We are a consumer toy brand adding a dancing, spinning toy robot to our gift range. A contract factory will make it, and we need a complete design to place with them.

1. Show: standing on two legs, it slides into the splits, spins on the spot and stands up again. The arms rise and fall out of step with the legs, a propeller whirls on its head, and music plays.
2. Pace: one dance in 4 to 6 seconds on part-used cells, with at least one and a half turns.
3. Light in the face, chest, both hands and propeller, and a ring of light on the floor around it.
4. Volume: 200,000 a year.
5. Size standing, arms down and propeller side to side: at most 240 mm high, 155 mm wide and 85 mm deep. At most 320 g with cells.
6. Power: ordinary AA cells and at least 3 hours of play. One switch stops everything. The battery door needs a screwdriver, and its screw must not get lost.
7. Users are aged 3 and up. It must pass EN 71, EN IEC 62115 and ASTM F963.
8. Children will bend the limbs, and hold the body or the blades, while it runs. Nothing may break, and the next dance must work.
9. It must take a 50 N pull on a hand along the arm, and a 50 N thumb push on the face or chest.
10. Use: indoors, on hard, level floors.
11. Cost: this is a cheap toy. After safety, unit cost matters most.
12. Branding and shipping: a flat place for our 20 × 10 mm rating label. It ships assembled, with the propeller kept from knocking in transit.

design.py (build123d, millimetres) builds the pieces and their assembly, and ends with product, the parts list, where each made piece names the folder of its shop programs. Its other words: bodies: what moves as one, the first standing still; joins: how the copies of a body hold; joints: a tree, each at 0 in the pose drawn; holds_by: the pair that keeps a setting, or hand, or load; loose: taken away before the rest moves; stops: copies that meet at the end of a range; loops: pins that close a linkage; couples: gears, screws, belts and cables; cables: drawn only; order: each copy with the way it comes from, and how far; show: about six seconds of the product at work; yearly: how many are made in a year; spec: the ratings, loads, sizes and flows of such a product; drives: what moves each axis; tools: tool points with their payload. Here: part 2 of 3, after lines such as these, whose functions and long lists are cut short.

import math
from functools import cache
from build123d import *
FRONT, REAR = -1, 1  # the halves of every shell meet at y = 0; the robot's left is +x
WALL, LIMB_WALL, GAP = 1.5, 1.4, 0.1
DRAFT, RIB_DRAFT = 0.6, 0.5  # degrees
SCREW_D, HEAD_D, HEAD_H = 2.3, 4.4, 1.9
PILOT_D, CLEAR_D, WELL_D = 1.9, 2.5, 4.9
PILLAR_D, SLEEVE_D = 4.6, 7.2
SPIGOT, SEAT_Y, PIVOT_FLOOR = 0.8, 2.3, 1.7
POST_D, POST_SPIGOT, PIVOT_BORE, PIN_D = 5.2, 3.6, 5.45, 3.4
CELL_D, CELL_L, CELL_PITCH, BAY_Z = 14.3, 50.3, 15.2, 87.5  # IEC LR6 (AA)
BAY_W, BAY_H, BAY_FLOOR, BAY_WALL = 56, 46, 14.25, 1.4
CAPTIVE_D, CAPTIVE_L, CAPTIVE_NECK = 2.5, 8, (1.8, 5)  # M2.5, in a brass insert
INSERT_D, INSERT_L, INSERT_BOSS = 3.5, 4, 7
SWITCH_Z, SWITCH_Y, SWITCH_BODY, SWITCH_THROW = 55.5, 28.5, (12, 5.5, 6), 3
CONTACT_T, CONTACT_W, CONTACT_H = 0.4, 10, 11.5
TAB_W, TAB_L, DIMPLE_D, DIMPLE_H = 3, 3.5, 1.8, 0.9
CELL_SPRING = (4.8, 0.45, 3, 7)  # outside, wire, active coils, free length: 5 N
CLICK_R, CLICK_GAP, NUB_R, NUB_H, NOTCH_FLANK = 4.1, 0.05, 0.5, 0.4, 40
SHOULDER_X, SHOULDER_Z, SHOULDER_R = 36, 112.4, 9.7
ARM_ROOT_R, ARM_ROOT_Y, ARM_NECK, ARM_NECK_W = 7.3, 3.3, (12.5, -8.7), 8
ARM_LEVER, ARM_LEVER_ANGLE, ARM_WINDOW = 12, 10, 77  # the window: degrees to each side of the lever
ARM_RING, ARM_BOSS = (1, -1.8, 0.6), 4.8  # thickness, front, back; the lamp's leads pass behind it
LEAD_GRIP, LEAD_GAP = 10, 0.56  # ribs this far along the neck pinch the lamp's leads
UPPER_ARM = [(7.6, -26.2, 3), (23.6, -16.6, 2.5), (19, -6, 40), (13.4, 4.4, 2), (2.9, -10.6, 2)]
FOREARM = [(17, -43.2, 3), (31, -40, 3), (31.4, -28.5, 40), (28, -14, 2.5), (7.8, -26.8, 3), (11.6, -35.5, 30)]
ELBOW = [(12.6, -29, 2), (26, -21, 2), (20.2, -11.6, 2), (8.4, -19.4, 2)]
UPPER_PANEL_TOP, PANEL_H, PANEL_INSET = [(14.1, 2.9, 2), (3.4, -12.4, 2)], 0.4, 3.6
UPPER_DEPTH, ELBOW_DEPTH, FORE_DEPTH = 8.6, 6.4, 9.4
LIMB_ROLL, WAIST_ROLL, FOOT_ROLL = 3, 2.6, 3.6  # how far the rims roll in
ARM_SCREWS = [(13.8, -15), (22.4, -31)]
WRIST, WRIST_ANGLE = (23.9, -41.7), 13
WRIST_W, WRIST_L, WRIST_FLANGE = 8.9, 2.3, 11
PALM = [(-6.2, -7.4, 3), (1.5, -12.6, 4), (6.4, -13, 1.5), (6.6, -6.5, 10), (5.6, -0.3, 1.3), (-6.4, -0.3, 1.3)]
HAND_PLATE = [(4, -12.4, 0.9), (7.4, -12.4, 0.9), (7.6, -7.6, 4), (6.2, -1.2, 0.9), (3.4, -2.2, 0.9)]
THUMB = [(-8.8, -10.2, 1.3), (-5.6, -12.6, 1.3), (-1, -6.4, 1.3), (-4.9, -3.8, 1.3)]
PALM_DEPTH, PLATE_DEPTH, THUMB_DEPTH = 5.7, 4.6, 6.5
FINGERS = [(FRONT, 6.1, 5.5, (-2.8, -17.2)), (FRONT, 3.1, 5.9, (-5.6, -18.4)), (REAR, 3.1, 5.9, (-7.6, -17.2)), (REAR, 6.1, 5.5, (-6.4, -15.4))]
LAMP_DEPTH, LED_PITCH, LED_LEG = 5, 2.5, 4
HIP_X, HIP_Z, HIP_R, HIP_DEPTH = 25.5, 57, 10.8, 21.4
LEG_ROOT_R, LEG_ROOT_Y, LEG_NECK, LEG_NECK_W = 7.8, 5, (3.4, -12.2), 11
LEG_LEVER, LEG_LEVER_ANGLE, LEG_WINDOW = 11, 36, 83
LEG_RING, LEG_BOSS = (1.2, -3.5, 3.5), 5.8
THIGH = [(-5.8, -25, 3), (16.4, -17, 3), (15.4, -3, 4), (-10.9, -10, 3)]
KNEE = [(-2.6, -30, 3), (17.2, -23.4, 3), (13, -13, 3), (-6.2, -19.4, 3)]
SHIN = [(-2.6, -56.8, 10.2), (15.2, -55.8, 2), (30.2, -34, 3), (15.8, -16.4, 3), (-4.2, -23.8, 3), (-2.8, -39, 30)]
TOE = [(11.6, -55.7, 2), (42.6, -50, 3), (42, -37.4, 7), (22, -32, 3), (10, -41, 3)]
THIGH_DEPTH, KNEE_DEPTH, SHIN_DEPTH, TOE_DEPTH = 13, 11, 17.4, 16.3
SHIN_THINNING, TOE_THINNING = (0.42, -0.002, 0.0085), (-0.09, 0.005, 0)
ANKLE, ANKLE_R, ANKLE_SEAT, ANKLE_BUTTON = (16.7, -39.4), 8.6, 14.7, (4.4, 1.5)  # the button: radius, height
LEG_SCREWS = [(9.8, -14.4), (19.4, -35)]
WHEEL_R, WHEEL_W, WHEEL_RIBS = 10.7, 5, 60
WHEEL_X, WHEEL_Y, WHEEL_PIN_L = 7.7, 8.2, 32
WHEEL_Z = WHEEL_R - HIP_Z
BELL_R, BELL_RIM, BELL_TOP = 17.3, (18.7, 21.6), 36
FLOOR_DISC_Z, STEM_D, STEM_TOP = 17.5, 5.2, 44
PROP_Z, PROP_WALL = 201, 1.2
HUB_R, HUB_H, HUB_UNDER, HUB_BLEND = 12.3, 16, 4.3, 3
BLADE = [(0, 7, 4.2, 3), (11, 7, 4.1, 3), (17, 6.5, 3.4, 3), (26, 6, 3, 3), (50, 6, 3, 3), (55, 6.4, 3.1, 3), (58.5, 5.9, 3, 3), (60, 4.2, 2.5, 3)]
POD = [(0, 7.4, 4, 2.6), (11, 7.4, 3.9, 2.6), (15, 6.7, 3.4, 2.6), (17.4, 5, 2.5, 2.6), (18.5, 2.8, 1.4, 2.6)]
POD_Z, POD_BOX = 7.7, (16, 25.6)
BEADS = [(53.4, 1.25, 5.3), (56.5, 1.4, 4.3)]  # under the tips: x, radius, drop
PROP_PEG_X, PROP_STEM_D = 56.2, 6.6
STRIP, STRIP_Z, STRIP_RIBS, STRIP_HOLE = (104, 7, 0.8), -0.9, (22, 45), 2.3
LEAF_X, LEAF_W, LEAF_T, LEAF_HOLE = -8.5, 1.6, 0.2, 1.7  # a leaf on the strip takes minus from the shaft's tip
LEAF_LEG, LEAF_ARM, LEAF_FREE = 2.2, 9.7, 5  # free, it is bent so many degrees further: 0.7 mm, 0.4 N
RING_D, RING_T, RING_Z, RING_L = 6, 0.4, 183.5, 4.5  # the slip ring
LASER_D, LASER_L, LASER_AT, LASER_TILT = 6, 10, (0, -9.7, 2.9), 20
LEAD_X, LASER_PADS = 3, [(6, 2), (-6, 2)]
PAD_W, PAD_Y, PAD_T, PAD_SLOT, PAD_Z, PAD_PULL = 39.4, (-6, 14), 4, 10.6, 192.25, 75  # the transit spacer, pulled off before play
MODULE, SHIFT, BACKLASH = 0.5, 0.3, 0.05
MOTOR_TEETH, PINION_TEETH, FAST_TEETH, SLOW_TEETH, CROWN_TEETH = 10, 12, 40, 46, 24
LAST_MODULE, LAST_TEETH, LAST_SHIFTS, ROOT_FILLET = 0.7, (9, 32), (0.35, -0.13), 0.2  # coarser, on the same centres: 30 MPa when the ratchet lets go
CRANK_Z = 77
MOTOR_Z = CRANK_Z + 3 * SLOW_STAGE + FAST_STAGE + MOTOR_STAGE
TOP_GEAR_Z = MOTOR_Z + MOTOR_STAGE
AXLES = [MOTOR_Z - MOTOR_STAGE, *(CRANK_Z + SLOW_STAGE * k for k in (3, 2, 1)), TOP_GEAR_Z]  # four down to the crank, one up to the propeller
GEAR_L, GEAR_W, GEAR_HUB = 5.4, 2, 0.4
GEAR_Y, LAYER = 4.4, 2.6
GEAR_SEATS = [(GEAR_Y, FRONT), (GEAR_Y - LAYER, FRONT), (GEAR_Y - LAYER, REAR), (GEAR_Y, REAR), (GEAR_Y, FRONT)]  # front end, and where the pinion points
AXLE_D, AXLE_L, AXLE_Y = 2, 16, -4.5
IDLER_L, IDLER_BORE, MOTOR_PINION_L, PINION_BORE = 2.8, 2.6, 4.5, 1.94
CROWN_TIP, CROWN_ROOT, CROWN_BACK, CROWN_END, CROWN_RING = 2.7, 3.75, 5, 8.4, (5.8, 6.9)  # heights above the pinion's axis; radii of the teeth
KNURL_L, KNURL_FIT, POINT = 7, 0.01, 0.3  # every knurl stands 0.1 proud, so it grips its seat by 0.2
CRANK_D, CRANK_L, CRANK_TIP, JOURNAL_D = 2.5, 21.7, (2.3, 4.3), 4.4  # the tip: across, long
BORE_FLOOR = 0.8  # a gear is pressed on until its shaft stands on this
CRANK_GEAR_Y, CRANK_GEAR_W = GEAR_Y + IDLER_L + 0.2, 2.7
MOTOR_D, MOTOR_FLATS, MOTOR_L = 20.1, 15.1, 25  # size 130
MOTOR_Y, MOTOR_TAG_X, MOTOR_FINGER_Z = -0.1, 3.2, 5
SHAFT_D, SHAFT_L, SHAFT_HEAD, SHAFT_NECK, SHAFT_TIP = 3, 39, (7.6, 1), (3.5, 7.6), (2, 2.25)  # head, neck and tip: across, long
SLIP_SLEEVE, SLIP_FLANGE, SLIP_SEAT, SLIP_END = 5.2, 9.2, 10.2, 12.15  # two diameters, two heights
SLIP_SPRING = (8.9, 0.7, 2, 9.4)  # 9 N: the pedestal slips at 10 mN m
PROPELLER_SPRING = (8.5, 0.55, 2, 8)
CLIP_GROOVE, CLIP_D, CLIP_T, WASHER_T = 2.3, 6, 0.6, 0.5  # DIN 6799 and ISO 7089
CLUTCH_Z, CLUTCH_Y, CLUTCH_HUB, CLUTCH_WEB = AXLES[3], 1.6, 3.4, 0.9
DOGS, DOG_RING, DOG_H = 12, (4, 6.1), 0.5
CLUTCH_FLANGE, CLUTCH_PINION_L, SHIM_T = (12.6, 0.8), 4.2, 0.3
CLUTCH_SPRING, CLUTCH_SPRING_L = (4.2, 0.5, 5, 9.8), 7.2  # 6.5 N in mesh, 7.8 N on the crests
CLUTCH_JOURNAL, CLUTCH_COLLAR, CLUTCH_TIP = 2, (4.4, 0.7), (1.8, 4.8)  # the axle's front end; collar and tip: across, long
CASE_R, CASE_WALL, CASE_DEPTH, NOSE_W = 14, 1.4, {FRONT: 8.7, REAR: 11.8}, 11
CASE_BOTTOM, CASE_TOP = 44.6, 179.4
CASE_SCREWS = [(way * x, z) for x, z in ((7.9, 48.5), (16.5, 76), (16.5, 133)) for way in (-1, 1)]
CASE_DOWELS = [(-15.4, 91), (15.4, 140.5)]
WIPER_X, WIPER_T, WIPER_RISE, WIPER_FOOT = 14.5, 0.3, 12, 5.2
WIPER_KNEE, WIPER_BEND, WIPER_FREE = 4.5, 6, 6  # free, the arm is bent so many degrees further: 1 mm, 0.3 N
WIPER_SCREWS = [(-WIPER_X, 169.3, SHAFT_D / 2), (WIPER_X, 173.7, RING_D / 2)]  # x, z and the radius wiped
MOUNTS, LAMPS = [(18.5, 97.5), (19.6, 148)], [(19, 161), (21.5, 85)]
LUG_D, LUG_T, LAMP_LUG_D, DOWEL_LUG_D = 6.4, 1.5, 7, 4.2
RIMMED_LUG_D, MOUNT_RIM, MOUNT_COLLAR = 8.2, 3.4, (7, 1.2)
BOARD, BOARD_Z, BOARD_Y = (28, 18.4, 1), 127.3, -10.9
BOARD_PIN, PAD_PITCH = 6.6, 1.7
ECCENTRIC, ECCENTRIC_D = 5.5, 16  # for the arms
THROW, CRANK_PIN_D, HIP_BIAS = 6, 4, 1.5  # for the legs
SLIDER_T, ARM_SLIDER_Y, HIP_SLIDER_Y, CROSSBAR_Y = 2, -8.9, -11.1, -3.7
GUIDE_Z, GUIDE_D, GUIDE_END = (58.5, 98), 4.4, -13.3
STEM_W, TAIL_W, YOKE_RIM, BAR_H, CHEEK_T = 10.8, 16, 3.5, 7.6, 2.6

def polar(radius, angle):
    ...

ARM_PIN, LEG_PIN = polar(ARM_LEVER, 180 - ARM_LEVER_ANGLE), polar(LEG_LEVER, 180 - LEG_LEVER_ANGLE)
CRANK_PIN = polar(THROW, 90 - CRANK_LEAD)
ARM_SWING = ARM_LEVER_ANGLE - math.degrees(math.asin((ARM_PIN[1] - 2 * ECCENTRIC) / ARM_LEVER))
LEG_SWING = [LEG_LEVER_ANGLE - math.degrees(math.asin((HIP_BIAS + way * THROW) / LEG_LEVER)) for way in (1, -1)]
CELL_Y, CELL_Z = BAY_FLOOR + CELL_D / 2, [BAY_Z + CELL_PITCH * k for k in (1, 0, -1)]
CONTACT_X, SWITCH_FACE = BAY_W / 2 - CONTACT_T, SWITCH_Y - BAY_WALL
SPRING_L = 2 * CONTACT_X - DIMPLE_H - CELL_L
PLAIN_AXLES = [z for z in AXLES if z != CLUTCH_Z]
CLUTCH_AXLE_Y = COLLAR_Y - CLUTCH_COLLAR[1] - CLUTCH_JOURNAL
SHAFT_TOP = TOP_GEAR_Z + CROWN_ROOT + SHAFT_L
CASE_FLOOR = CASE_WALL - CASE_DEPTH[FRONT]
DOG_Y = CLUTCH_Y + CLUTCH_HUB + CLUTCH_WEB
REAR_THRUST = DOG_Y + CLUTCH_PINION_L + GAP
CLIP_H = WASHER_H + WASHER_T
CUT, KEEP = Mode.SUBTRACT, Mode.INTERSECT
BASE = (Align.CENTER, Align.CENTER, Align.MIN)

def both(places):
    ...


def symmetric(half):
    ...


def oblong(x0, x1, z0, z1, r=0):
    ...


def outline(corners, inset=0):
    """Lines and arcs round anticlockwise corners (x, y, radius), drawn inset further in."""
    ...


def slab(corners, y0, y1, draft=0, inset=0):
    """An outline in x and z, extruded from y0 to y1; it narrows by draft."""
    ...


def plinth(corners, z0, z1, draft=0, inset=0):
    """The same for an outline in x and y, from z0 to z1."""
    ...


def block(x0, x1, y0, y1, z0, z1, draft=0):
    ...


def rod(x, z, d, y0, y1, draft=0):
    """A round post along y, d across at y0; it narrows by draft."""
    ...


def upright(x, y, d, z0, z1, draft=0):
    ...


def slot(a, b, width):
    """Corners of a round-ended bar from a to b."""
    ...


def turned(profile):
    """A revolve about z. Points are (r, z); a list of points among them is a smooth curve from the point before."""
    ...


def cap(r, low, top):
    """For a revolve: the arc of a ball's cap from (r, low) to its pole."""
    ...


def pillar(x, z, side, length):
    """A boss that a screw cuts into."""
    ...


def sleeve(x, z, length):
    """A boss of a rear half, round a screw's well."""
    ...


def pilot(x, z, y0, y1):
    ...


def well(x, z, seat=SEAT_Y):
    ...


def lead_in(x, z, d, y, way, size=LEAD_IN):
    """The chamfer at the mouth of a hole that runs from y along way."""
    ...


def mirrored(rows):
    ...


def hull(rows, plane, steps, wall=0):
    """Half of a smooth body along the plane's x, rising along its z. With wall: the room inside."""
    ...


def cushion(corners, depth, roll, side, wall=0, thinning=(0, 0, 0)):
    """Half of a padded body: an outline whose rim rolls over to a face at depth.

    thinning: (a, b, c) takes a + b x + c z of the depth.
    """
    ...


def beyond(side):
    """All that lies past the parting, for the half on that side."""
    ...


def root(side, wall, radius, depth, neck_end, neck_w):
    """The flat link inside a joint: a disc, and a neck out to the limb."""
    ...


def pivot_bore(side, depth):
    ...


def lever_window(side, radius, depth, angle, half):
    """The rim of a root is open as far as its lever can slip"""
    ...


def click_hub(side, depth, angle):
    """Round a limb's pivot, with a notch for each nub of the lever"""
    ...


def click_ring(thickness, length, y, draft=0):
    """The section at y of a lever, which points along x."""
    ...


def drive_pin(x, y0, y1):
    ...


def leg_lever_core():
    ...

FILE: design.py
def make_leg_lever():
    """Its pin stands on a hollow boss that reaches to the slider."""
    thickness, front, back = LEG_RING
    with BuildPart() as lever:
        loft([click_ring(thickness, LEG_LEVER, y, RIB_DRAFT) for y in (front, 0, back)], ruled=True)
        add([rod(LEG_LEVER, 0, LEG_BOSS, 0, y, RIB_DRAFT) for y in (back, HIP_SLIDER_Y + 0.4)])
        add(drive_pin(LEG_LEVER, HIP_SLIDER_Y + 1, HIP_SLIDER_Y - SLIDER_T - 1.2))
        add(leg_lever_core(), mode=CUT)
    return lever.part


def screw_together(part, side, screws, depth):
    """A spigot with a pilot hole in the front half; a socket and a well in the rear half."""
    for x, z in screws:
        if side == FRONT:
            part = part.fuse(rod(x, z, PILLAR_D - 0.1, -1, SPIGOT - 0.1)).cut(pilot(x, z, SPIGOT - 0.1, -depth))
        else:
            part = part.cut(well(x, z), rod(x, z, PILLAR_D + 0.2, -1, SPIGOT), rod(x, z, CLEAR_D, -1, 4))
    return part


AT_WRIST = Pos(WRIST[0], 0, WRIST[1]) * Rot(0, -WRIST_ANGLE, 0)


def cuff(gap=0):
    """The hand's square stub and its flange."""
    stub, flange = WRIST_W / 2 + gap, WRIST_FLANGE / 2 + gap
    draft = lambda w: symmetric([(w - 0.1, -w, 0), (w, 0, 0), (w - 0.1, w, 0)])
    return [plinth(draft(stub), -1 - 30 * gap, WRIST_L + 1), plinth(draft(flange), WRIST_L - gap, WRIST_L + 1.3 + gap)]


@cache
def arm_body(side, wall=0):
    with BuildPart() as body:
        add(cushion(UPPER_ARM, UPPER_DEPTH, LIMB_ROLL, side, wall))
        add(rod(0, 0, 2 * (SHOULDER_R + 0.3 + wall), -side * 3, side * 12, -1), mode=CUT)
        add(cushion(ELBOW, ELBOW_DEPTH, WAIST_ROLL, side, wall))
        add(cushion(FOREARM, FORE_DEPTH, LIMB_ROLL, side, wall))
        add(root(side, wall, ARM_ROOT_R, ARM_ROOT_Y, ARM_NECK, ARM_NECK_W))
    return body.part


def in_neck(across):
    """A point on the ribs that grip the leads."""
    x, z = (v / math.hypot(*ARM_NECK) for v in ARM_NECK)
    return LEAD_GRIP * x - across * z, LEAD_GRIP * z + across * x


def arm_window(side):
    return lever_window(side, ARM_ROOT_R, ARM_ROOT_Y, ARM_LEVER_ANGLE, ARM_WINDOW)


@cache
def arm_half(side):
    with BuildPart() as room:
        add([arm_body(side, LIMB_WALL), arm_window(side)])
        add([pillar(x, z, side, 12) if side == FRONT else sleeve(x, z, 12) for x, z in ARM_SCREWS], mode=CUT)
        add(click_hub(side, ARM_ROOT_Y, ARM_LEVER_ANGLE), mode=CUT)
        if side == REAR:  # a step keeps the lever forward
            add(rod(0, 0, 2 * CLICK_R + 1, ARM_RING[2] + GAP, ARM_ROOT_Y), mode=CUT)
        add(AT_WRIST * block(-6.4, 6.4, -side * 3, side * 12, -2, WRIST_L + 0.6, -DRAFT), mode=CUT)
        add(slab(slot(in_neck(-4), in_neck(4), 1.2), side * LEAD_GAP / 2, side * 4), mode=CUT)
    with BuildPart() as arm:
        add(arm_body(side))
        add([slab(panel, side * depth, side * (depth + PANEL_H), 35, PANEL_INSET)
             for panel, depth in ((UPPER_ARM[:3] + UPPER_PANEL_TOP, UPPER_DEPTH), (FOREARM, FORE_DEPTH))])
        add(beyond(side), mode=CUT)
        add(room.part, mode=CUT)
        add([AT_WRIST * pocket for pocket in cuff(GAP)] + [pivot_bore(side, ARM_ROOT_Y)], mode=CUT)
    return screw_together(arm.part, side, ARM_SCREWS, 7.2)


def make_left_front_arm():
    return arm_half(FRONT)


def make_left_rear_arm():
    return arm_half(REAR)


def make_right_front_arm():
    return mirror(arm_half(FRONT), Plane.YZ)


def make_right_rear_arm():
    return mirror(arm_half(REAR), Plane.YZ)


def lamp_socket(top=6):
    """Cores out the palm, but for two ribs that hold the lamp."""
    floor = slab([(-5, -14, 0), (5, -14, 0), (5, -12.2, 0), (-5, -6.8, 0)], -5, 5)
    ribs = plinth(oblong(-0.6, 0.6, -5, 5), -LAMP_DEPTH, -13, -DRAFT)
    pocket = plinth(oblong(-3, 3.1, -3.1, 3.1, 0.8), -12, top, -DRAFT).cut(floor, ribs)
    return pocket.fuse(upright(0, 0, 3.1, 0, -LAMP_DEPTH - 4.3))


def pad(corners, depth, edge, side):
    """A small plate with a rounded edge."""
    plate = slab(corners, 0, side * depth, 1.5)
    return plate.fillet(edge, plate.faces().sort_by(Axis.Y)[min(-side, 0)].edges())


@cache
def make_left_hand():
    with BuildPart() as hand:
        for side in (FRONT, REAR):
            add(pad(PALM, PALM_DEPTH, 0.9, side))
            add(pad(HAND_PLATE, PLATE_DEPTH, 0.6, side))
        for side, depth, knuckle, (x, z) in FINGERS:
            add(pad([(x + 1.2, z - 2.3, 1.3), (knuckle, -10.3 - knuckle, 2), (knuckle, -9, 1), (2.2, -9, 1), (2, -13.4, 1),
                     (x - 0.3, z + 1.6, 1.3)], depth, 0.7, side))
        add(pad(THUMB, THUMB_DEPTH, 0.9, FRONT))
        add(cuff())
        add(lamp_socket(), mode=CUT)
    return hand.part


def make_right_hand():
    return mirror(make_left_hand(), Plane.YZ)


def shin(side, wall=0, swell=0):
    return cushion(SHIN, SHIN_DEPTH, FOOT_ROLL, side, wall - swell, SHIN_THINNING)


def toe(side, wall=0):
    return cushion(TOE, TOE_DEPTH, FOOT_ROLL, side, wall, TOE_THINNING)


@cache
def leg_body(side, wall=0):
    with BuildPart() as body:
        add(cushion(THIGH, THIGH_DEPTH, LIMB_ROLL, side, wall))
        add(rod(0, 0, 2 * (HIP_R + 0.5 + wall), -side * 3, side * 20, -DRAFT), mode=CUT)
        add(cushion(KNEE, KNEE_DEPTH, WAIST_ROLL, side, wall))
        add(shin(side, wall))
        add(root(side, wall, LEG_ROOT_R, LEG_ROOT_Y, LEG_NECK, LEG_NECK_W))
    return body.part


def wheel_slot(side):
    """Open toward the floor."""
    return slab(slot((WHEEL_X, WHEEL_Z), (WHEEL_X, WHEEL_Z - 30), 2 * WHEEL_R + 1), side * (WHEEL_Y - 0.3), side * (WHEEL_Y + WHEEL_W + 0.3))


def ankle_seat(side):
    return [rod(*ANKLE, 2 * (ANKLE_R + GAP), side * ANKLE_SEAT, side * 22), rod(*ANKLE, 3.1, side * (WHEEL_Y + WHEEL_W + 0.35), side * 22)]


def leg_window(side):
    return lever_window(side, LEG_ROOT_R, LEG_ROOT_Y, LEG_LEVER_ANGLE, LEG_WINDOW)


@cache
def leg_half(side):
    with BuildPart() as room:
        add([leg_body(side, LIMB_WALL), leg_window(side)])
        add([pillar(x, z, side, 20) if side == FRONT else sleeve(x, z, 20) for x, z in LEG_SCREWS], mode=CUT)
        add(click_hub(side, LEG_ROOT_Y, LEG_LEVER_ANGLE), mode=CUT)
        add([rod(*ANKLE, 2 * ANKLE_R + 2.4, side * (WHEEL_Y + WHEEL_W + 0.4), side * 22),
             rod(WHEEL_X, WHEEL_Z, 4.6, side * (WHEEL_Y + WHEEL_W + 0.3), side * 22)], mode=CUT)
    with BuildPart() as leg:
        add(leg_body(side))
        add(beyond(side), mode=CUT)
        add(room.part, mode=CUT)
        add(wheel_slot(side), mode=CUT)
        add(ankle_seat(side), mode=CUT)
        add([pivot_bore(side, LEG_ROOT_Y), rod(WHEEL_X, WHEEL_Z, AXLE_D + 0.05, side * 12, side * (WHEEL_PIN_L / 2 + GAP))], mode=CUT)
    return screw_together(leg.part, side, LEG_SCREWS, 10)


def make_left_front_leg():
    return leg_half(FRONT)


def make_left_rear_leg():
    return leg_half(REAR)


def make_right_front_leg():
    return mirror(leg_half(FRONT), Plane.YZ)


def make_right_rear_leg():
    return mirror(leg_half(REAR), Plane.YZ)


def wheel_room():
    """Keeps the toe cap off the wheel."""
    return rod(WHEEL_X, WHEEL_Z, 2 * WHEEL_R + 1.2, 1, -WHEEL_Y - WHEEL_W - 0.3, DRAFT)


@cache
def make_left_toe_cap():
    """Front of the left foot, and back of the right."""
    (a, b, _), (x, z), (r, rise) = TOE_THINNING, ANKLE, ANKLE_BUTTON
    flank = Plane((x, -TOE_DEPTH * (1 - a - b * x), z), (1, TOE_DEPTH * b, 0), (TOE_DEPTH * b, -1, 0))  # it runs on over the disc
    disc = rod(x, z, 2 * ANKLE_R, -ANKLE_SEAT, -20, DRAFT).split(flank, Keep.BOTTOM)
    button = turned([(0, -0.5), (r, -0.5), (r, 0), [(r - 0.6, rise - 0.6), (r - 1.6, rise - 0.15)], (0, rise)])
    with BuildPart() as toe_cap:
        add(toe(FRONT))
        add(beyond(FRONT), mode=CUT)
        add(toe(FRONT, LIMB_WALL), mode=CUT)
        add([shin(FRONT, swell=GAP), wheel_room()], mode=CUT)
        add([disc, flank * button, rod(x, z, 3, -ANKLE_SEAT, 1 - ANKLE_SEAT, 5)])
    return toe_cap.part


def make_right_toe_cap():
    return mirror(make_left_toe_cap(), Plane.YZ)


def make_wheel():
    with BuildPart() as wheel:
        with BuildSketch():
            Polygon(*(polar(WHEEL_R - 0.3 * (k % 2), 180 * k / WHEEL_RIBS) for k in range(2 * WHEEL_RIBS)), align=None)
        extrude(amount=WHEEL_W)
        for z, way in ((0, 1), (WHEEL_W, -1)):
            add(turned([(2.3, z), (WHEEL_R - 1.6, z), (WHEEL_R - 1.8, z + way * 1.8), (2.5, z + way * 1.8)]), mode=CUT)
        add(upright(0, 0, AXLE_D + 0.2, -1, 6), mode=CUT)
    return wheel.part


# ---------------------------------------------------------------- pedestal and propeller

DISC_SEAT = FLOOR_DISC_Z + 3.8
SHAFT_FOOT, KNURL_SEAT = CRANK_Z - CROWN_ROOT - SHAFT_L, SHAFT_D - KNURL_FIT

def make_bell():
    low, high = BELL_RIM
    with BuildPart() as room:
        add(turned([(2.2, low - 1), (2.2, DISC_SEAT), (2.4, BELL_TOP - 1.6),
                    [(7.6, BELL_TOP - 2.8), (11.7, BELL_TOP - 7), (14.2, high + 2.6), (15.2, high)], (15.4, low), (15.4, low - 1)]))
        rib = plinth(oblong(-BELL_R, BELL_R, -0.5, 0.5), BELL_TOP - 8, BELL_TOP, -RIB_DRAFT)
        add([rib.rotate(Axis.Z, turn) for turn in (45, 135)], mode=CUT)
    with BuildPart() as bell:
        add(turned([(0, DISC_SEAT), (3, DISC_SEAT), (3, low), (BELL_R, low), (BELL_R - 0.1, high - 0.3), (BELL_R - 0.7, high),
                    [(15.6, high + 3), (12.9, BELL_TOP - 6.2), (8.4, BELL_TOP - 1.6), (STEM_D / 2 + 0.1, BELL_TOP)],
                    (STEM_D / 2, STEM_TOP), (SHAFT_D / 2 + 0.3, STEM_TOP), (KNURL_SEAT / 2, STEM_TOP - 0.4),
                    (KNURL_SEAT / 2, SHAFT_FOOT), (0, SHAFT_FOOT)]))
        add(room.part, mode=CUT)
        add(upright(0, 0, PILOT_D, DISC_SEAT, SHAFT_FOOT - 2, DRAFT), mode=CUT)
    return bell.part


def make_floor_disc():
    z, top = FLOOR_DISC_Z, BELL_RIM[0]
    with BuildPart() as disc:
        add(turned([(CLEAR_D / 2, z + 2.4), (2.6, z + 2.4), (2.9, z), (BELL_R - 0.7, z), (BELL_R - 0.3, z + 0.4), (BELL_R - 0.3, top),
                    (15.3, top), (15, top + 1.2), (13.8, top + 1.2), (13.6, top + 0.3),
                    (4.4, top + 0.3), (4, DISC_SEAT), (CLEAR_D / 2, DISC_SEAT)]))
    return disc.part


def dome(wall=0):
    r, h = HUB_R - wall, HUB_H - wall
    return turned([(0, -1), (r + 0.03, -1), [(r - 0.4, 0.27 * h), (0.86 * r, 0.59 * h), (0.57 * r, 0.85 * h), (0.28 * r, 0.968 * h), (0, h)]])


def blade(way, wall=0):
    return hull(mirrored(BLADE), Plane((0, 0, 0), (1, 0, 0), (0, 0, way)), 43, wall)


def blended(way):
    """The blades with the dome above the seam (way = 1), or with the hub below it, rounded where they meet."""
    with BuildPart() as half:
        add([blade(way), dome() if way > 0 else hub()])
        add(block(-70, 70, -30, 30, 0, -way * 5), mode=CUT)
        creases = [edge for edge in half.edges().filter_by(GeomType.BSPLINE) for box in [edge.bounding_box()]
                   if abs(box.center().X) < HUB_R and box.size.X < 5 and box.size.Z > 0.5]
        fillet(creases, HUB_BLEND)
    return half.part


def pod(way, wall=0):
    body = hull(mirrored(POD), Plane((0, 0, POD_Z), (0, 1, 0), (0, 0, way)), 21, wall)
    return body.cut(block(-20, 20, -30, 30, POD_Z, POD_Z - way * 5)) if not wall else body


def pod_box(inset=0):
    """The towers under the pods. Above the seam their sides lean in and their ends lean out, for draft."""
    x, y, floor = POD_BOX[0] / 2, POD_BOX[1] / 2, 0.4 - HUB_UNDER + inset
    rows = [(floor, 0.35, 0.3), (POD_Z + 1, 0.2, 0.1)] if inset else [(floor, 0.1, 0.3), (0, 0, 0.25), (POD_Z, 0.25, 0)]  # z, less in x and y
    return Solid.make_loft([Pos(0, 0, z) * outline(oblong(a - x, x - a, b - y, y - b, 4), inset) for z, a, b in rows], ruled=True)


def between_pods(half=6):
    return plinth(oblong(-20, 20, -half, half), 0, 12, -DRAFT)


def tower_notches(reach=20):
    return [plinth(oblong(-POD_BOX[0] / 2 - 0.2, POD_BOX[0] / 2 + 0.2, way * 5.6, way * reach), -1, POD_Z, DRAFT) for way in (1, -1)]


def strip_ribs(inner, z0, z1):
    """Ribs across the blades, from inner outward."""
    return [block(way * x - 0.6, way * x + 0.6, side * inner, side * 9, z0, z1) for x in STRIP_RIBS for way in (1, -1) for side in (FRONT, REAR)]


def make_propeller_top():
    with BuildPart() as room:
        add([blade(1, PROP_WALL), dome(PROP_WALL)])
        add(pod(1, PROP_WALL))
        add([upright(x, 0, 4.2, -2, 5) for x in (PROP_PEG_X, -PROP_PEG_X)], mode=CUT)
        add(strip_ribs(STRIP[1] / 2 - 1.2, -2, 5), mode=CUT)  # they hold the strip's edges down
    with BuildPart() as top:
        add(blended(1))
        add(tower_notches(), mode=CUT)
        add(pod(1))
        add(room.part, mode=CUT)
        add([upright(x, 0, 2.1, -1, 1.7) for x in (PROP_PEG_X, -PROP_PEG_X)], mode=CUT)
    return top.part


AT_LASER = Pos(*LASER_AT) * Rot(-90 + LASER_TILT, 0, 0)


def laser_window():
    return plinth(oblong(-2.1, 2.1, -POD_BOX[1] / 2 - 0.3, -10), 12, 0.4, DRAFT)


def hub(wall=0):
    r, floor = HUB_R - wall, wall - HUB_UNDER
    profile = [(0, 0.6), (r, 0.6), (r - 0.1, 2.2 - HUB_UNDER), [(r - 0.6, floor + 0.8 - 0.3 * wall), (HUB_R - 2.4, floor)], (0, floor)]
    return turned(profile).rotate(Axis.Z, 90)


def lead_way():
    """For the slip ring's lead."""
    return plinth(oblong(LEAD_X - 0.7, LEAD_X + 0.7, -0.6, 0.6), RING_Z + RING_L - PROP_Z, 1, -DRAFT)


def make_propeller_base():
    floor, collar, ring = -HUB_UNDER, -8.2, RING_Z - PROP_Z
    seat, ledge = RING_D / 2 - RING_T, SHAFT_TOP - SHAFT_TIP[1] - PROP_Z  # the press stops when the ledge meets the shaft's shoulder
    with BuildPart() as room:
        add([blade(-1, PROP_WALL), hub(PROP_WALL) & plinth(oblong(-20, 20, -5.8, 5.8), 1, -5, DRAFT)])
        add(pod_box(PROP_WALL))
        add(pod(-1, PROP_WALL))
        add([upright(x, 0, 4.2, -5, 2) for x in (PROP_PEG_X, -PROP_PEG_X)] + [upright(0, 0, 4.8, STRIP_Z, -5, -1)], mode=CUT)
        add(strip_ribs(0, -5, STRIP_Z) + strip_ribs(STRIP[1] / 2 + GAP, -5, 1), mode=CUT)  # the strip lies in notches of these ribs
        add(plinth(oblong(-2.4, 2.4, -7.6, -5.8), 2.4, -5, -DRAFT), mode=CUT)  # cradle of the projector
    with BuildPart() as towers:
        add([pod_box(), pod(-1)])
        add(between_pods(), mode=CUT)
    with BuildPart() as base:
        add(blended(-1))
        add(towers.part)
        add(room.part, mode=CUT)
        add(turned([(0, floor + 0.2), (5.1, floor + 0.2), (5, collar + 1), (4.2, collar), (PROP_STEM_D / 2, collar),
                    (PROP_STEM_D / 2 - 0.1, ring + RING_L), (seat - 0.02, ring + RING_L),
                    (seat - 0.07, ring), (seat - 0.2, ring - 0.5), (0, ring - 0.5)]))
        add(turned([(0, ring - 1), (SHAFT_D / 2 + 0.35, ring - 1), (SHAFT_D / 2 + 0.35, ring - 0.5), (SHAFT_D / 2 + 0.13, ring),
                    (SHAFT_D / 2 + 0.02, ledge - KNURL_L - 0.4), (KNURL_SEAT / 2, ledge - KNURL_L), (KNURL_SEAT / 2, ledge),
                    (SHAFT_TIP[0] / 2 + GAP, ledge), (SHAFT_TIP[0] / 2 + GAP, 1), (0, 1)]), mode=CUT)
        add([lead_way(), laser_window(), AT_LASER * upright(0, 0, LASER_D + 0.1, 1, LASER_L)], mode=CUT)
        add([upright(x, 0, 2, -1, 1.5) for x in (PROP_PEG_X, -PROP_PEG_X)])
        add([Pos(x, 0, 0) * turned([(0, -2.2), (r + 0.05, -2.2), (r, r - drop), cap(r, r - drop, 0.1 - drop)]) for x, r, drop in both(BEADS)])
    return base.part


def pad_outline():
    """A fork round the propeller's collar; its bridge lies at the back"""
    (front, back), r = PAD_Y, PAD_SLOT / 2
    return symmetric([(r, r, r - 0.1), (r, front, 0.5), (PAD_W / 2, front, 3), (PAD_W / 2, back, 8)])


def make_foam_pad():
    with BuildPart() as pad:
        add(plinth(pad_outline(), 0, PAD_T))
    return pad.part


def make_slip_ring():
    with BuildPart() as ring:
        Cylinder(RING_D / 2, RING_L, align=BASE)
        Hole(RING_D / 2 - RING_T)
    return ring.part


def make_rotor_strip():
    with BuildPart() as strip:
        with BuildSketch():
            RectangleRounded(STRIP[0], STRIP[1], 1)
            Circle(STRIP_HOLE / 2, mode=CUT)
            with Locations((LEAF_X, 0)):
                Circle(LEAF_HOLE / 2, mode=CUT)
        extrude(amount=STRIP[2])
    return strip.part


def make_rotor_contact():
    """Its leg is soldered into the strip before that is fitted; its arm lies on the shaft's tip at z = 0."""
    t = LEAF_T
    with BuildPart() as leaf:
        add(slab([(-t / 2, -LEAF_LEG, 0), (t / 2, -LEAF_LEG, 0), (t / 2, 0, 2 * t), (LEAF_ARM, 0, 0), (LEAF_ARM, t, 0), (-t / 2, t, 3 * t)],
                 -LEAF_W / 2, LEAF_W / 2))
    return leaf.part


# ---------------------------------------------------------------- gearbox

def teeth(count, shift, phase=0, module=MODULE, root_fillet=0):
    """An involute outline, with a tooth on +x before it is turned by phase pitches."""
    pressure, pitch = math.radians(20), module * count / 2
    base, tip, foot = pitch * math.cos(pressure), pitch + module * (0.9 + shift), pitch - module * (1.25 - shift)
    involute = lambda a: math.tan(a) - a
    thickness = module * (math.pi / 2 + 2 * shift * math.tan(pressure)) - BACKLASH
    half = lambda r: math.degrees(thickness / 2 / pitch + involute(pressure) - involute(math.acos(min(base / r, 1))))
    start, edges = max(base, foot), []
    for k in range(count):
        middle = 360 * (k + phase) / count
        flanks = [[polar(r, middle + way * half(r)) for r in (start, (start + tip) / 2, tip)] for way in (-1, 1)]
        gap = [flanks[1][0], polar(foot, middle + half(foot)), polar(foot, middle + 360 / count - half(foot)),
               polar(start, middle + 360 / count - half(start))]
        gap = gap if start > foot else gap[1:3]
        edges += [Edge.make_three_point_arc(*flanks[0]), Edge.make_line(flanks[0][2], flanks[1][2]),
                  Edge.make_three_point_arc(*flanks[1][::-1]), *map(Edge.make_line, gap, gap[1:])]
    face = Face(Wire(edges))
    return face.fillet_2d(root_fillet, [v for v in face.vertices() if math.hypot(v.X, v.Y) < foot + 0.01]) if root_fillet else face


def bore(d, z0, z1, blind=False):
    """A hole along z with a lead-in at each open end."""
    r = d / 2
    return turned([(0, z0), (r + 0.3, z0), (r, z0 + 0.3), *([(r, z1)] if blind else [(r, z1 - 0.3), (r + 0.3, z1)]), (0, z1)])


def web_recess(count, module=MODULE):
    rim = module * (count / 2 - 1.4) - 1.2
    return turned([(3.4, 0), (rim, 0), (rim - 0.2, GEAR_HUB + 0.7), (3.6, GEAR_HUB + 0.7)])


def compound_gear(count):
    with BuildPart() as gear:
        Cylinder(2.2, GEAR_HUB, align=BASE)
        extrude(Pos(0, 0, GEAR_HUB) * teeth(count, -SHIFT, count % 4 / 4), GEAR_W)
        extrude(Pos(0, 0, GEAR_HUB + GEAR_W) * teeth(PINION_TEETH, SHIFT, 0.5), GEAR_L - GEAR_HUB - GEAR_W)
        add(web_recess(count), mode=CUT)
        add(bore(AXLE_D + 0.1, 0, GEAR_L), mode=CUT)
    return gear.part


def make_fast_gear():
    return compound_gear(FAST_TEETH)


def make_slow_gear():
    return compound_gear(SLOW_TEETH)


def make_motor_pinion():
    with BuildPart() as pinion:
        extrude(teeth(MOTOR_TEETH, SHIFT), MOTOR_PINION_L)
        add(bore(PINION_BORE, 0, MOTOR_PINION_L), mode=CUT)
    return pinion.part


def make_idler():
    with BuildPart() as idler:
        extrude(teeth(PINION_TEETH, SHIFT, 0.5), IDLER_L)
        add(bore(IDLER_BORE, 0, IDLER_L), mode=CUT)
    return idler.part


def make_crown_gear():
    """Its origin lies on the axis of the pinion that drives it."""
    (inner, outer), hub_r = CROWN_RING, SLIP_SLEEVE / 2 + 1
    tooth = Solid.make_loft([Wire.make_polygon([(r, -tip, CROWN_TIP), (r, tip, CROWN_TIP), (r, foot, CROWN_ROOT), (r, -foot, CROWN_ROOT)])
                             for r, tip, foot in ((inner, 0.2, 0.47), (outer, 0.11, 0.68))], ruled=True)
    with BuildPart() as gear:
        add(turned([(0, CROWN_ROOT), (outer + 0.1, CROWN_ROOT), (outer + 0.1, CROWN_BACK), (hub_r + 0.05, CROWN_BACK),
                    (hub_r, CROWN_END), (0, CROWN_END)]))
        with PolarLocations(0, CROWN_TEETH):
            add(tooth)
        add(bore(SLIP_SLEEVE + 0.2, CROWN_ROOT - 0.2, CROWN_END), mode=CUT)
    return gear.part


def make_slip_hub():
    """Pressed on the neck, up to the head. The crown gear turns on its sleeve, and its flange takes the spring."""
    r, seat = SLIP_SLEEVE / 2, (SHAFT_NECK[0] - KNURL_FIT) / 2
    with BuildPart() as slip_hub:
        add(turned([(seat + 0.2, CROWN_ROOT), (r - 0.03, CROWN_ROOT), (r + 0.04, SLIP_SEAT), (SLIP_FLANGE / 2, SLIP_SEAT),
                    (SLIP_FLANGE / 2, SLIP_SEAT + 1), (r + 0.3, SLIP_SEAT + 1), (r, SLIP_END), (seat, SLIP_END), (seat, CROWN_ROOT + 0.3)]))
    return slip_hub.part


def shaft_profile():
    """As headed; z = 0 lies under the head."""
    (head_d, head_h), (neck_d, neck_l), (tip_d, tip_l), r = SHAFT_HEAD, SHAFT_NECK, SHAFT_TIP, SHAFT_D / 2
    return [(0, -head_h), (head_d / 2 - POINT, -head_h), (head_d / 2, POINT - head_h), (head_d / 2, 0), (neck_d / 2, 0), (neck_d / 2, neck_l),
            (r, neck_l + 0.5), (r, SHAFT_L - tip_l - GAP), (r - GAP, SHAFT_L - tip_l), (tip_d / 2, SHAFT_L - tip_l), (tip_d / 2, SHAFT_L - POINT),
            (tip_d / 2 - POINT, SHAFT_L), (0, SHAFT_L)]


def clip_groove():
    top = CLIP_H + CLIP_T - CROWN_ROOT
    return top - CLIP_T - 0.05, top


def make_shaft():
    """Knurled on the neck and behind the tip; what sits on the neck passes over the other knurl."""
    low, high = clip_groove()
    with BuildPart() as shaft:
        add(turned(shaft_profile()))
        add(turned([(CLIP_GROOVE / 2, low), (SHAFT_D, low), (SHAFT_D, high), (CLIP_GROOVE / 2, high)]), mode=CUT)
    return shaft.part


def coil(spring, length):
    """A coil spring as fitted."""
    outside, wire_d, *_ = spring
    with BuildPart() as tube:
        Cylinder(outside / 2, length, align=BASE)
        Hole(outside / 2 - wire_d)
    return tube.part


def make_slip_spring():
    return coil(SLIP_SPRING, SLIP_SEAT - CROWN_BACK)


def make_propeller_spring():
    return coil(PROPELLER_SPRING, SLIP_SEAT - CROWN_BACK)


def make_clutch_spring():
    return coil(CLUTCH_SPRING, CLUTCH_SPRING_L)


def clutch_axle_profile():
    (collar_d, collar_l), (tip_d, tip_l), r = CLUTCH_COLLAR, CLUTCH_TIP, AXLE_D / 2
    seat, step = CLUTCH_JOURNAL + collar_l, DOG_Y + DOG_H - CLUTCH_AXLE_Y
    return [(0, 0), (r - POINT, 0), (r, POINT), (r, CLUTCH_JOURNAL), (collar_d / 2, CLUTCH_JOURNAL), (collar_d / 2, seat), (r + 0.5, seat),
            (r, seat + 1), (r, step - 0.2), (tip_d / 2, step), (tip_d / 2, step + tip_l - POINT), (tip_d / 2 - POINT, step + tip_l), (0, step + tip_l)]


def make_clutch_axle():
    """Spring, washer and wheel pass over the knurled tip; the pinion, pressed on it, holds them against the collar."""
    with BuildPart() as axle:
        add(turned(clutch_axle_profile()))
    return axle.part


def dogs(foot, tip, phase):
    """One face of the ratchet: radial teeth with flanks at 45 degrees, which let go either way."""
    tooth = Solid.make_loft([Wire.make_polygon([(r, -half - DOG_H / 2, foot), (r, half + DOG_H / 2, foot),
                                                (r, half - DOG_H / 2, tip), (r, DOG_H / 2 - half, tip)])
                             for r in DOG_RING for half in [r * math.tan(math.pi / DOGS / 2) - 0.02]], ruled=True)
    return [tooth.rotate(Axis.Z, 360 * (k + phase) / DOGS) for k in range(DOGS)]


def make_clutch_wheel():
    """It backs away along its axle, against the spring, when the crank is held."""
    floor = CLUTCH_HUB + CLUTCH_WEB
    with BuildPart() as wheel:
        add(upright(0, 0, 4.4, CLUTCH_HUB, 0, DRAFT))
        extrude(Pos(0, 0, CLUTCH_HUB) * teeth(SLOW_TEETH, -SHIFT, 0.5), GEAR_W)
        add(upright(0, 0, CLUTCH_FLANGE[0] + 0.6, floor, floor + GEAR_W), mode=CUT)
        add(dogs(floor, floor + DOG_H, 0))
        add(bore(AXLE_D + 0.1, 0, floor), mode=CUT)
    return wheel.part


def last_teeth(k, phase):
    """Of the clutch pinion (k = 0) or the crank gear."""
    return teeth(LAST_TEETH[k], LAST_SHIFTS[k], phase, LAST_MODULE, ROOT_FILLET)


def tip_seat(tip, z):
    return bore(tip[0] - KNURL_FIT, z, z + tip[1], blind=True)


def make_clutch_pinion():
    """Its stub is the clutch's rear journal."""
    d, thickness = CLUTCH_FLANGE
    with BuildPart() as pinion:
        add(upright(0, 0, d, DOG_H, DOG_H + thickness))
        add(dogs(DOG_H, 0, 0.5))
        extrude(Pos(0, 0, DOG_H + thickness) * last_teeth(0, 0.75), CLUTCH_PINION_L - DOG_H - thickness)
        add(upright(0, 0, JOURNAL_D, CLUTCH_PINION_L, DOG_H + CLUTCH_TIP[1] + BORE_FLOOR))
        add(tip_seat(CLUTCH_TIP, DOG_H), mode=CUT)
    return pinion.part


def make_crank_gear():
    """Its hub is the crank's rear journal."""
    with BuildPart() as gear:
        extrude(last_teeth(1, 0), CRANK_GEAR_W)
        Cylinder(JOURNAL_D / 2, CRANK_TIP[1] + BORE_FLOOR, align=BASE)
        add([web_recess(LAST_TEETH[1], LAST_MODULE), tip_seat(CRANK_TIP, 0)], mode=CUT)
    return gear.part


def crank_profile():
    (tip_d, tip_l), r = CRANK_TIP, CRANK_D / 2
    return [(0, 0), (r - POINT, 0), (r, POINT), (r, CRANK_L - tip_l), (tip_d / 2, CRANK_L - tip_l + 0.2), (tip_d / 2, CRANK_L - POINT),
            (tip_d / 2 - POINT, CRANK_L), (0, CRANK_L)]


def make_crank_shaft():
    """Knurled at both ends. The idler passes over the thinner one, and runs on the plain length behind it."""
    with BuildPart() as shaft:
        add(turned(crank_profile()))
    return shaft.part


CRANK_Y = CRANK_GEAR_Y + CRANK_TIP[1] - CRANK_L


def make_cam():
    """An eccentric for the arms, with a crank pin on it for the legs."""
    face, end = ARM_SLIDER_Y - SLIDER_T - GAP, GEAR_Y - 0.2
    with BuildPart() as cam:
        add(rod(0, ECCENTRIC, ECCENTRIC_D, ARM_SLIDER_Y, face))
        add(rod(0, 0, JOURNAL_D, ARM_SLIDER_Y, end, RIB_DRAFT))
        add(rod(*CRANK_PIN, CRANK_PIN_D, face, HIP_SLIDER_Y - SLIDER_T - 0.2))
        add(rod(*CRANK_PIN, CRANK_PIN_D - 2.2, -5, HIP_SLIDER_Y - 1), mode=CUT)
        add([rod(0, 0, CRANK_D - KNURL_FIT, CRANK_Y, 0), rod(0, 0, CRANK_D, CRANK_Y + KNURL_L, end, -DRAFT)], mode=CUT)
    return cam.part


def motor_section(more=0):
    with BuildSketch() as section:
        Circle(MOTOR_D / 2 + more)
        Rectangle(30, MOTOR_FLATS + 2 * more, mode=KEEP)
    return section.sketch.face()


def cup(more, y0, y1):
    """The motor's section, more larger at y0, narrowing toward y1."""
    return Solid.extrude_taper(Plane((0, y0, MOTOR_Z), (1, 0, 0), (0, -1, 0)) * motor_section(more), Vector(0, y1 - y0, 0), 0.5)


def case_body(side, wall=0):
    y0, y1, r = -side * wall, side * (CASE_DEPTH[side] - wall), CASE_R - wall
    ends = ((CASE_BOTTOM + 1.6 * wall, CRANK_Z - CASE_R), (TOP_GEAR_Z + CASE_R, CASE_TOP - 1.6 * wall)) if wall else ((CASE_BOTTOM, CASE_TOP),)
    noses = [oblong(wall - NOSE_W / 2, NOSE_W / 2 - wall, low, high, 0.6) for low, high in ends]
    return [slab(corners, y0, y1, DRAFT) for corners in (slot((0, CRANK_Z), (0, TOP_GEAR_Z), 2 * r), *noses)]


def shaft_bores():
    return [upright(0, 0, SHAFT_D + 0.15, low, high) for low, high in ((CASE_BOTTOM - 1, CRANK_Z - 10), (TOP_GEAR_Z + 10, CASE_TOP + 1))]


def lug(x, z, d, y0, y1):
    """An ear on the side of the case."""
    centre = min(max(z, CRANK_Z), TOP_GEAR_Z) if z > CRANK_Z - CASE_R else z
    return slab(slot((0, centre), (x, z), d), y0, y1, DRAFT)


def terminal_way():
    return block(-4.7, 4.7, 1, -32, MOTOR_Z + MOTOR_FLATS / 2 - 0.5, MOTOR_Z + MOTOR_FLATS / 2 + 3.2, RIB_DRAFT)


def axle_bosses():
    """z, and where the front and the rear boss end."""
    return [(z, y - 0.2, y + GEAR_L + 0.2) for z, (y, _) in zip(AXLES, GEAR_SEATS) if z in PLAIN_AXLES]


def wiper_seat(r):
    """The y at which a wiper's foot lies when its arm touches radius r."""
    bend = math.radians(WIPER_BEND)
    return -r / math.cos(bend) - (WIPER_X - WIPER_KNEE) * math.tan(bend)


def make_front_case():
    face, inner, end = -CASE_DEPTH[FRONT], CASE_FLOOR, MOTOR_Y - MOTOR_L - GAP
    foot, thrust = WIPER_FOOT / 2 + GAP, CLUTCH_AXLE_Y + CLUTCH_JOURNAL - GAP
    with BuildPart() as case:
        add(case_body(FRONT))
        add([lug(x, z, d, 0, -LUG_T) for d, places in ((LUG_D, CASE_SCREWS), (LAMP_LUG_D, both(LAMPS)), (DOWEL_LUG_D, CASE_DOWELS))
             for x, z in places])
        # Rims stiffen the mounting lugs, and keep the wipers upright
        add([lug(x, z, RIMMED_LUG_D, 0, -MOUNT_RIM) for x, z in both(MOUNTS)]
            + [lug(x, z, RIMMED_LUG_D, 0, wiper_seat(r) - 0.6) for x, z, r in WIPER_SCREWS])
        add([rod(x, z, WELL_D, -LUG_T, -5) for x, z in both(MOUNTS)]
            + [block(x - foot, x + foot, wiper_seat(r), -7, z - foot, z + 9) for x, z, r in WIPER_SCREWS], mode=CUT)
        add(cup(CASE_WALL + 0.3, inner, end - CASE_WALL))
        add(case_body(FRONT, CASE_WALL), mode=CUT)
        add([rod(0, z, 4.3, inner, y, DRAFT) for z, y, _ in axle_bosses()] + [rod(0, CLUTCH_Z, 4.6, inner, thrust)])
        add(rod(0, CRANK_Z, 7.2, inner, inner + 2.6).cut(block(-5, 5, -9, 0, CRANK_Z - 5, CRANK_Z - 1)))
        # Slider guides, and the board's boss and pin
        add([rod(0, z, GUIDE_D, face, GUIDE_END, RIB_DRAFT) for z in GUIDE_Z])
        add([rod(0, BOARD_Z, 4.8, face, BOARD_Y), rod(0, BOARD_Z, 4.8, inner, inner + 2.2), rod(0, BOARD_Z - BOARD_PIN, 3.4, face, BOARD_Y),
             rod(0, BOARD_Z - BOARD_PIN, 1.8, BOARD_Y, BOARD_Y - 1.6)])
        add([cup(0.3, 1, end), terminal_way(), rod(0, MOTOR_Z, 10.2, end + 1, -32)], mode=CUT)
        add([rod(0, z, AXLE_D + 0.02, AXLE_Y - 0.2, GEAR_Y, -DRAFT) for z in PLAIN_AXLES] + shaft_bores()
            + [rod(0, CRANK_Z, JOURNAL_D + 0.15, 0, -10), rod(0, CLUTCH_Z, AXLE_D + 0.1, 0, -10)], mode=CUT)
        add([lead_in(0, z, AXLE_D + 0.1, y, FRONT, 0.3) for z, y, _ in axle_bosses() + [(CLUTCH_Z, thrust, 0)]], mode=CUT)
        # Collars find the pillars of the rear shell
        add([rod(x, z, MOUNT_COLLAR[0], 0, MOUNT_COLLAR[1]) for x, z in both(MOUNTS)])
        add([rod(x, z, PILLAR_D + 0.2, 0, 2, -12) for x, z in both(MOUNTS)], mode=CUT)
        add([rod(x, z, CLEAR_D, 1, -5) for x, z, *_ in CASE_SCREWS + both(MOUNTS) + WIPER_SCREWS]
            + [rod(x, z, 3.3, 1, -5) for x, z in both(LAMPS)], mode=CUT)
        add([pilot(0, z, GUIDE_END, -6) for z in GUIDE_Z] + [pilot(0, BOARD_Z, BOARD_Y, -4)], mode=CUT)
        add([rod(x, z, 1.8, -0.5, 1.6) for x, z in CASE_DOWELS])
    return case.part


def rear_case_holes():
    bores = [rod(0, z, AXLE_D + 0.02, AXLE_Y + AXLE_L + 0.1, 0, -DRAFT).fuse(lead_in(0, z, AXLE_D + 0.1, y, REAR)) for z, _, y in axle_bosses()]
    bores += [rod(0, z, JOURNAL_D + 0.15, 0, 15).fuse(lead_in(0, z, JOURNAL_D + 0.15, REAR_THRUST, REAR, 0.3)) for z in (CRANK_Z, CLUTCH_Z)]
    bores += shaft_bores()
    return bores + [pilot(x, z, 0, 9) for x, z, *_ in CASE_SCREWS + WIPER_SCREWS] + [rod(x, z, 1.9, -1, 4) for x, z in CASE_DOWELS]


def make_rear_case():
    inner = CASE_DEPTH[REAR] - CASE_WALL
    with BuildPart() as case:
        add(case_body(REAR))
        add([lug(x, z, PILLAR_D, 0, 8.4) for x, z, *_ in CASE_SCREWS + WIPER_SCREWS] + [lug(x, z, DOWEL_LUG_D, 0, 2.8) for x, z in CASE_DOWELS])
        add([rod(0, z, 4.6, inner, inner + 2.2) for z in PLAIN_AXLES] + [rod(0, z, 7.2, inner, inner + 2.2) for z in (CRANK_Z, CLUTCH_Z)])
        add(case_body(REAR, CASE_WALL), mode=CUT)
        add([rod(0, z, 4.2, inner, y, DRAFT) for z, _, y in axle_bosses()] + [rod(0, z, 7.2, inner, REAR_THRUST) for z in (CRANK_Z, CLUTCH_Z)])
        # Two ribs keep the motor in its cup, and four fingers centre the front of its can
        add([block(way * 3.7, way * (CASE_R - 0.8), inner, MOTOR_Y + GAP, MOTOR_Z - 0.7, MOTOR_Z + 0.7, DRAFT) for way in (1, -1)])
        for way, z in ((way, MOTOR_Z + up * MOTOR_FINGER_Z) for way in (1, -1) for up in (1, -1)):
            finger = block(way * 8.2, way * (CASE_R - 0.8), inner, -2.6, z - 0.7, z + 0.7, DRAFT)
            add(finger.cut(block(way * (CASE_R - CASE_WALL - 0.3), way * 20, 0, -5, z - 2, z + 2)))
        add([rod(0, MOTOR_Z, MOTOR_D + 0.06, MOTOR_Y + GAP, -3), rod(0, MOTOR_Z, MOTOR_D, -1.8, -3, -30)], mode=CUT)
        # A rib backs the switch against a finger
        add(block(-4, 4, CASE_DEPTH[REAR], SWITCH_FACE - SWITCH_BODY[1] - GAP, SWITCH_Z - 2.8, SWITCH_Z - 1.4, DRAFT))
        add(rear_case_holes(), mode=CUT)
    return case.part


def pin_slot(x, z, lever, angles):
    """The travel of a lever's pin along its slider."""
    reach = [x - lever * math.cos(math.radians(a)) for a in (0, max(map(abs, angles)))]
    return [(way * reach[0], z, way * reach[1]) for way in (1, -1)]


def make_arm_slider():
    back, front, yoke, bar = ARM_SLIDER_Y, ARM_SLIDER_Y - SLIDER_T, CRANK_Z + ECCENTRIC, SHOULDER_Z + ARM_PIN[1]
    eyes = pin_slot(SHOULDER_X, bar, ARM_LEVER, (ARM_LEVER_ANGLE - ARM_SWING,))
    with BuildPart() as slider:
        add(slab(slot((-ECCENTRIC, yoke), (ECCENTRIC, yoke), ECCENTRIC_D + 2 * YOKE_RIM), back, front))
        add([block(-8, 8, back, front, yoke, bar), block(-CASE_R - 1, CASE_R + 1, back, front, bar - 8, bar + 3.2)])
        add(slab(oblong(-TAIL_W / 2, TAIL_W / 2, GUIDE_Z[0] - 1.5, yoke, 1.5), back, front))
        for near, _, far in eyes:  # the ends straddle the case and reach back to the arms
            way = math.copysign(1, near)
            add(Solid.make_loft([Plane.XZ.offset(-y) * outline(oblong(way * (CASE_R + 0.3 + lean), way * (CASE_R + 0.3 + CHEEK_T + lean),
                                                                      bar - 8 + lean / 2, bar + 3.2 - lean / 2))
                                 for y, lean in ((front, 0), (CROSSBAR_Y, 0.2))], ruled=True))
            add(slab(oblong(way * (CASE_R + 0.7), far + way * 3.4, bar - BAR_H / 2, bar + BAR_H / 2, 2.6), CROSSBAR_Y, CROSSBAR_Y - 1.8))
            add(slab(slot((near - way * 0.2, bar), (far + way * 0.2, bar), PIN_D + 0.2), 0, -8), mode=CUT)
        add(slab(slot((-ECCENTRIC - 0.3, yoke), (ECCENTRIC + 0.3, yoke), ECCENTRIC_D + 0.25), 0, -15), mode=CUT)
        add([slab(slot((0, z - 0.2 - reach), (0, z + 2 * ECCENTRIC + 0.2), GUIDE_D + 0.2), 0, -15) for z, reach in zip(GUIDE_Z, (5, 0))], mode=CUT)
    return slider.part

def make_hip_slider():
    back, front, yoke, bar = HIP_SLIDER_Y, HIP_SLIDER_Y - SLIDER_T, CRANK_Z + CRANK_PIN[1], HIP_Z + LEG_PIN[1]
    up, down = THROW - CRANK_PIN[1] + 0.2, THROW + CRANK_PIN[1] + 0.2
    eyes = pin_slot(HIP_X, bar, LEG_LEVER, (LEG_LEVER_ANGLE - LEG_SWING[0],))
    with BuildPart() as slider:
        add(slab(oblong(-STEM_W / 2, STEM_W / 2, GUIDE_Z[0] - up - 0.6, GUIDE_Z[1] + down + 4.6, 1.5), back, front))
        add([slab(slot((-THROW, yoke), (THROW, yoke), CRANK_PIN_D + 6.4), back, front),
             slab(slot((-eyes[0][2], bar), (eyes[0][2], bar), BAR_H - 0.2), back, front)])
        add(block(-10, 10, back, front, bar, yoke))
        add(slab(slot((-THROW - 0.3, yoke), (THROW + 0.3, yoke), CRANK_PIN_D + 0.2), 0, -15), mode=CUT)
        add([slab(slot((0, z - up - reach), (0, z + down), GUIDE_D + 0.2), 0, -15) for z, reach in zip(GUIDE_Z, (5, 0))], mode=CUT)
        add([slab(slot((near - math.copysign(0.2, near), bar), (far + math.copysign(0.2, far), bar), PIN_D + 0.2), 0, -15)
             for near, _, far in eyes], mode=CUT)
    return slider.part


# ---------------------------------------------------------------- electrics

def contact_outline(cells):
    """In the flat: the tail points to -y, under the first cell."""
    far, tail = CONTACT_W / 2 + (cells - 1) * CELL_PITCH, BAY_WALL + TAB_L + 0.1
    return [(-TAB_W / 2, -tail, 0.5), (TAB_W / 2, -tail, 0.5), (TAB_W / 2, 0, 0), (far, 0, 0.5), (far, CONTACT_H, 1.5),
            (-CONTACT_W / 2, CONTACT_H, 1.5), (-CONTACT_W / 2, 0, 0.5), (-TAB_W / 2, 0, 0)]


def dimples(cells):
    return [(CELL_PITCH * k, CELL_Y - BAY_FLOOR) for k in range(cells)]


def contact(cells, bent):
    with BuildPart() as plate:
        add(plinth(contact_outline(cells), 0, CONTACT_T))
        for rise, mode in ((CONTACT_T, Mode.ADD), (0, CUT)):  # a dimple meets a cell's pip, or centres a spring
            with Locations([(x, y, rise) for x, y in dimples(cells)]):
                Cone(DIMPLE_D / 2 + DIMPLE_H, DIMPLE_D / 2, DIMPLE_H, align=BASE, mode=mode)
        if bent:  # the tail is folded under the floor of the bay
            add(block(-TAB_W, TAB_W, -BAY_WALL + 0.4, -10, -1, 1), mode=CUT)
            with BuildSketch(Plane.YZ.offset(-TAB_W / 2)):
                add(Face(outline([(-BAY_WALL - CONTACT_T, 0, 0.8), (-BAY_WALL + 0.5, 0, 0), (-BAY_WALL + 0.5, CONTACT_T, 0),
                                  (-BAY_WALL, CONTACT_T, 0.4), (-BAY_WALL, TAB_L + 0.3, 0), (-BAY_WALL - CONTACT_T, TAB_L + 0.3, 0)])))
            extrude(amount=TAB_W)
    return plate.part


def make_end_contact(bent=True):
    return contact(1, bent)


def make_link_contact(bent=True):
    return contact(2, bent)


def make_cell_spring():
    return coil(CELL_SPRING, SPRING_L)


def wiper_outline():
    reach, top, foot = WIPER_X + 2, WIPER_RISE, WIPER_FOOT / 2
    return [(-foot, -foot, 1), (foot, -foot, 1), (foot, top - 1, 1), (reach, top - 1, 0.4), (reach, top + 1, 0.4), (-1, top + 1, 1), (-foot, 3, 1)]


def make_shaft_wiper():
    end, fall = WIPER_X + 4, (WIPER_X + 4 - WIPER_KNEE) * math.tan(math.radians(WIPER_BEND))
    with BuildPart() as wiper:
        add(slab([(-4, 0, 0), (WIPER_KNEE, 0, 2 * WIPER_T), (end, -fall, 0), (end, WIPER_T - fall, 0), (WIPER_KNEE, WIPER_T, 3 * WIPER_T),
                  (-4, WIPER_T, 0)], -5, WIPER_RISE + 5))
        add(plinth(wiper_outline(), -3, 1), mode=KEEP)
        add(upright(0, 0, CLEAR_D, -1, 1), mode=CUT)
    return wiper.part


def make_ring_wiper():
    return mirror(make_shaft_wiper(), Plane.YZ)


def make_sound_board():
    with BuildPart() as board:
        with BuildSketch():
            RectangleRounded(BOARD[0], BOARD[1], 1)
            Circle(CLEAR_D / 2, mode=CUT)
            with Locations((0, -BOARD_PIN)):
                Circle(1, mode=CUT)
        extrude(amount=BOARD[2])
    return board.part


# ---------------------------------------------------------------- bought parts

def cross_recess():
    return [block(-x, x, -y, y, HEAD_H - 1, HEAD_H + 1) for x, y in ((1.2, 0.275), (0.275, 1.2))]


def make_screw(length):
    with BuildPart() as screw:
        add(turned([(0, -length), (0.25, -length), (SCREW_D / 2, 1.84 - length), (SCREW_D / 2, 0), (HEAD_D / 2, 0), (HEAD_D / 2, 1.1),
                    [(1.9, 1.6), (1.45, HEAD_H)], (0, HEAD_H)]))
        add(cross_recess(), mode=CUT)
    return screw.part


def make_door_screw():
    (neck_d, neck_l), r = CAPTIVE_NECK, CAPTIVE_D / 2
    with BuildPart() as screw:
        add(turned([(0, -CAPTIVE_L), (r - POINT, -CAPTIVE_L), (r, POINT - CAPTIVE_L), (r, -neck_l), (neck_d / 2, -neck_l), (neck_d / 2, 0),
                    (HEAD_D / 2, 0), (HEAD_D / 2, 1.1), [(1.9, 1.6), (1.45, HEAD_H)], (0, HEAD_H)]))
        add(cross_recess(), mode=CUT)
    return screw.part


def make_insert():
    with BuildPart() as insert:
        add(upright(0, 0, INSERT_D, -INSERT_L, 0))
        Hole(CAPTIVE_D / 2)
    return insert.part


def make_dowel(length):
    with BuildPart() as dowel:
        Cylinder(AXLE_D / 2, length, align=BASE)
        chamfer(dowel.edges().filter_by(GeomType.CIRCLE), 0.2)
    return dowel.part


def make_washer(inner, outer, thickness=WASHER_T):
    with BuildPart() as washer:
        Cylinder(outer / 2, thickness, align=BASE)
        Hole(inner / 2)
    return washer.part


def make_clip():
    with BuildPart() as clip:
        with BuildSketch():
            Circle(CLIP_D / 2)
            Circle(CLIP_GROOVE / 2, mode=CUT)
            Rectangle(CLIP_D, 1.95, align=(Align.MIN, Align.CENTER), mode=CUT)
        extrude(amount=CLIP_T)
    return clip.part


TIE_BORE = PILLAR_D + 0.2
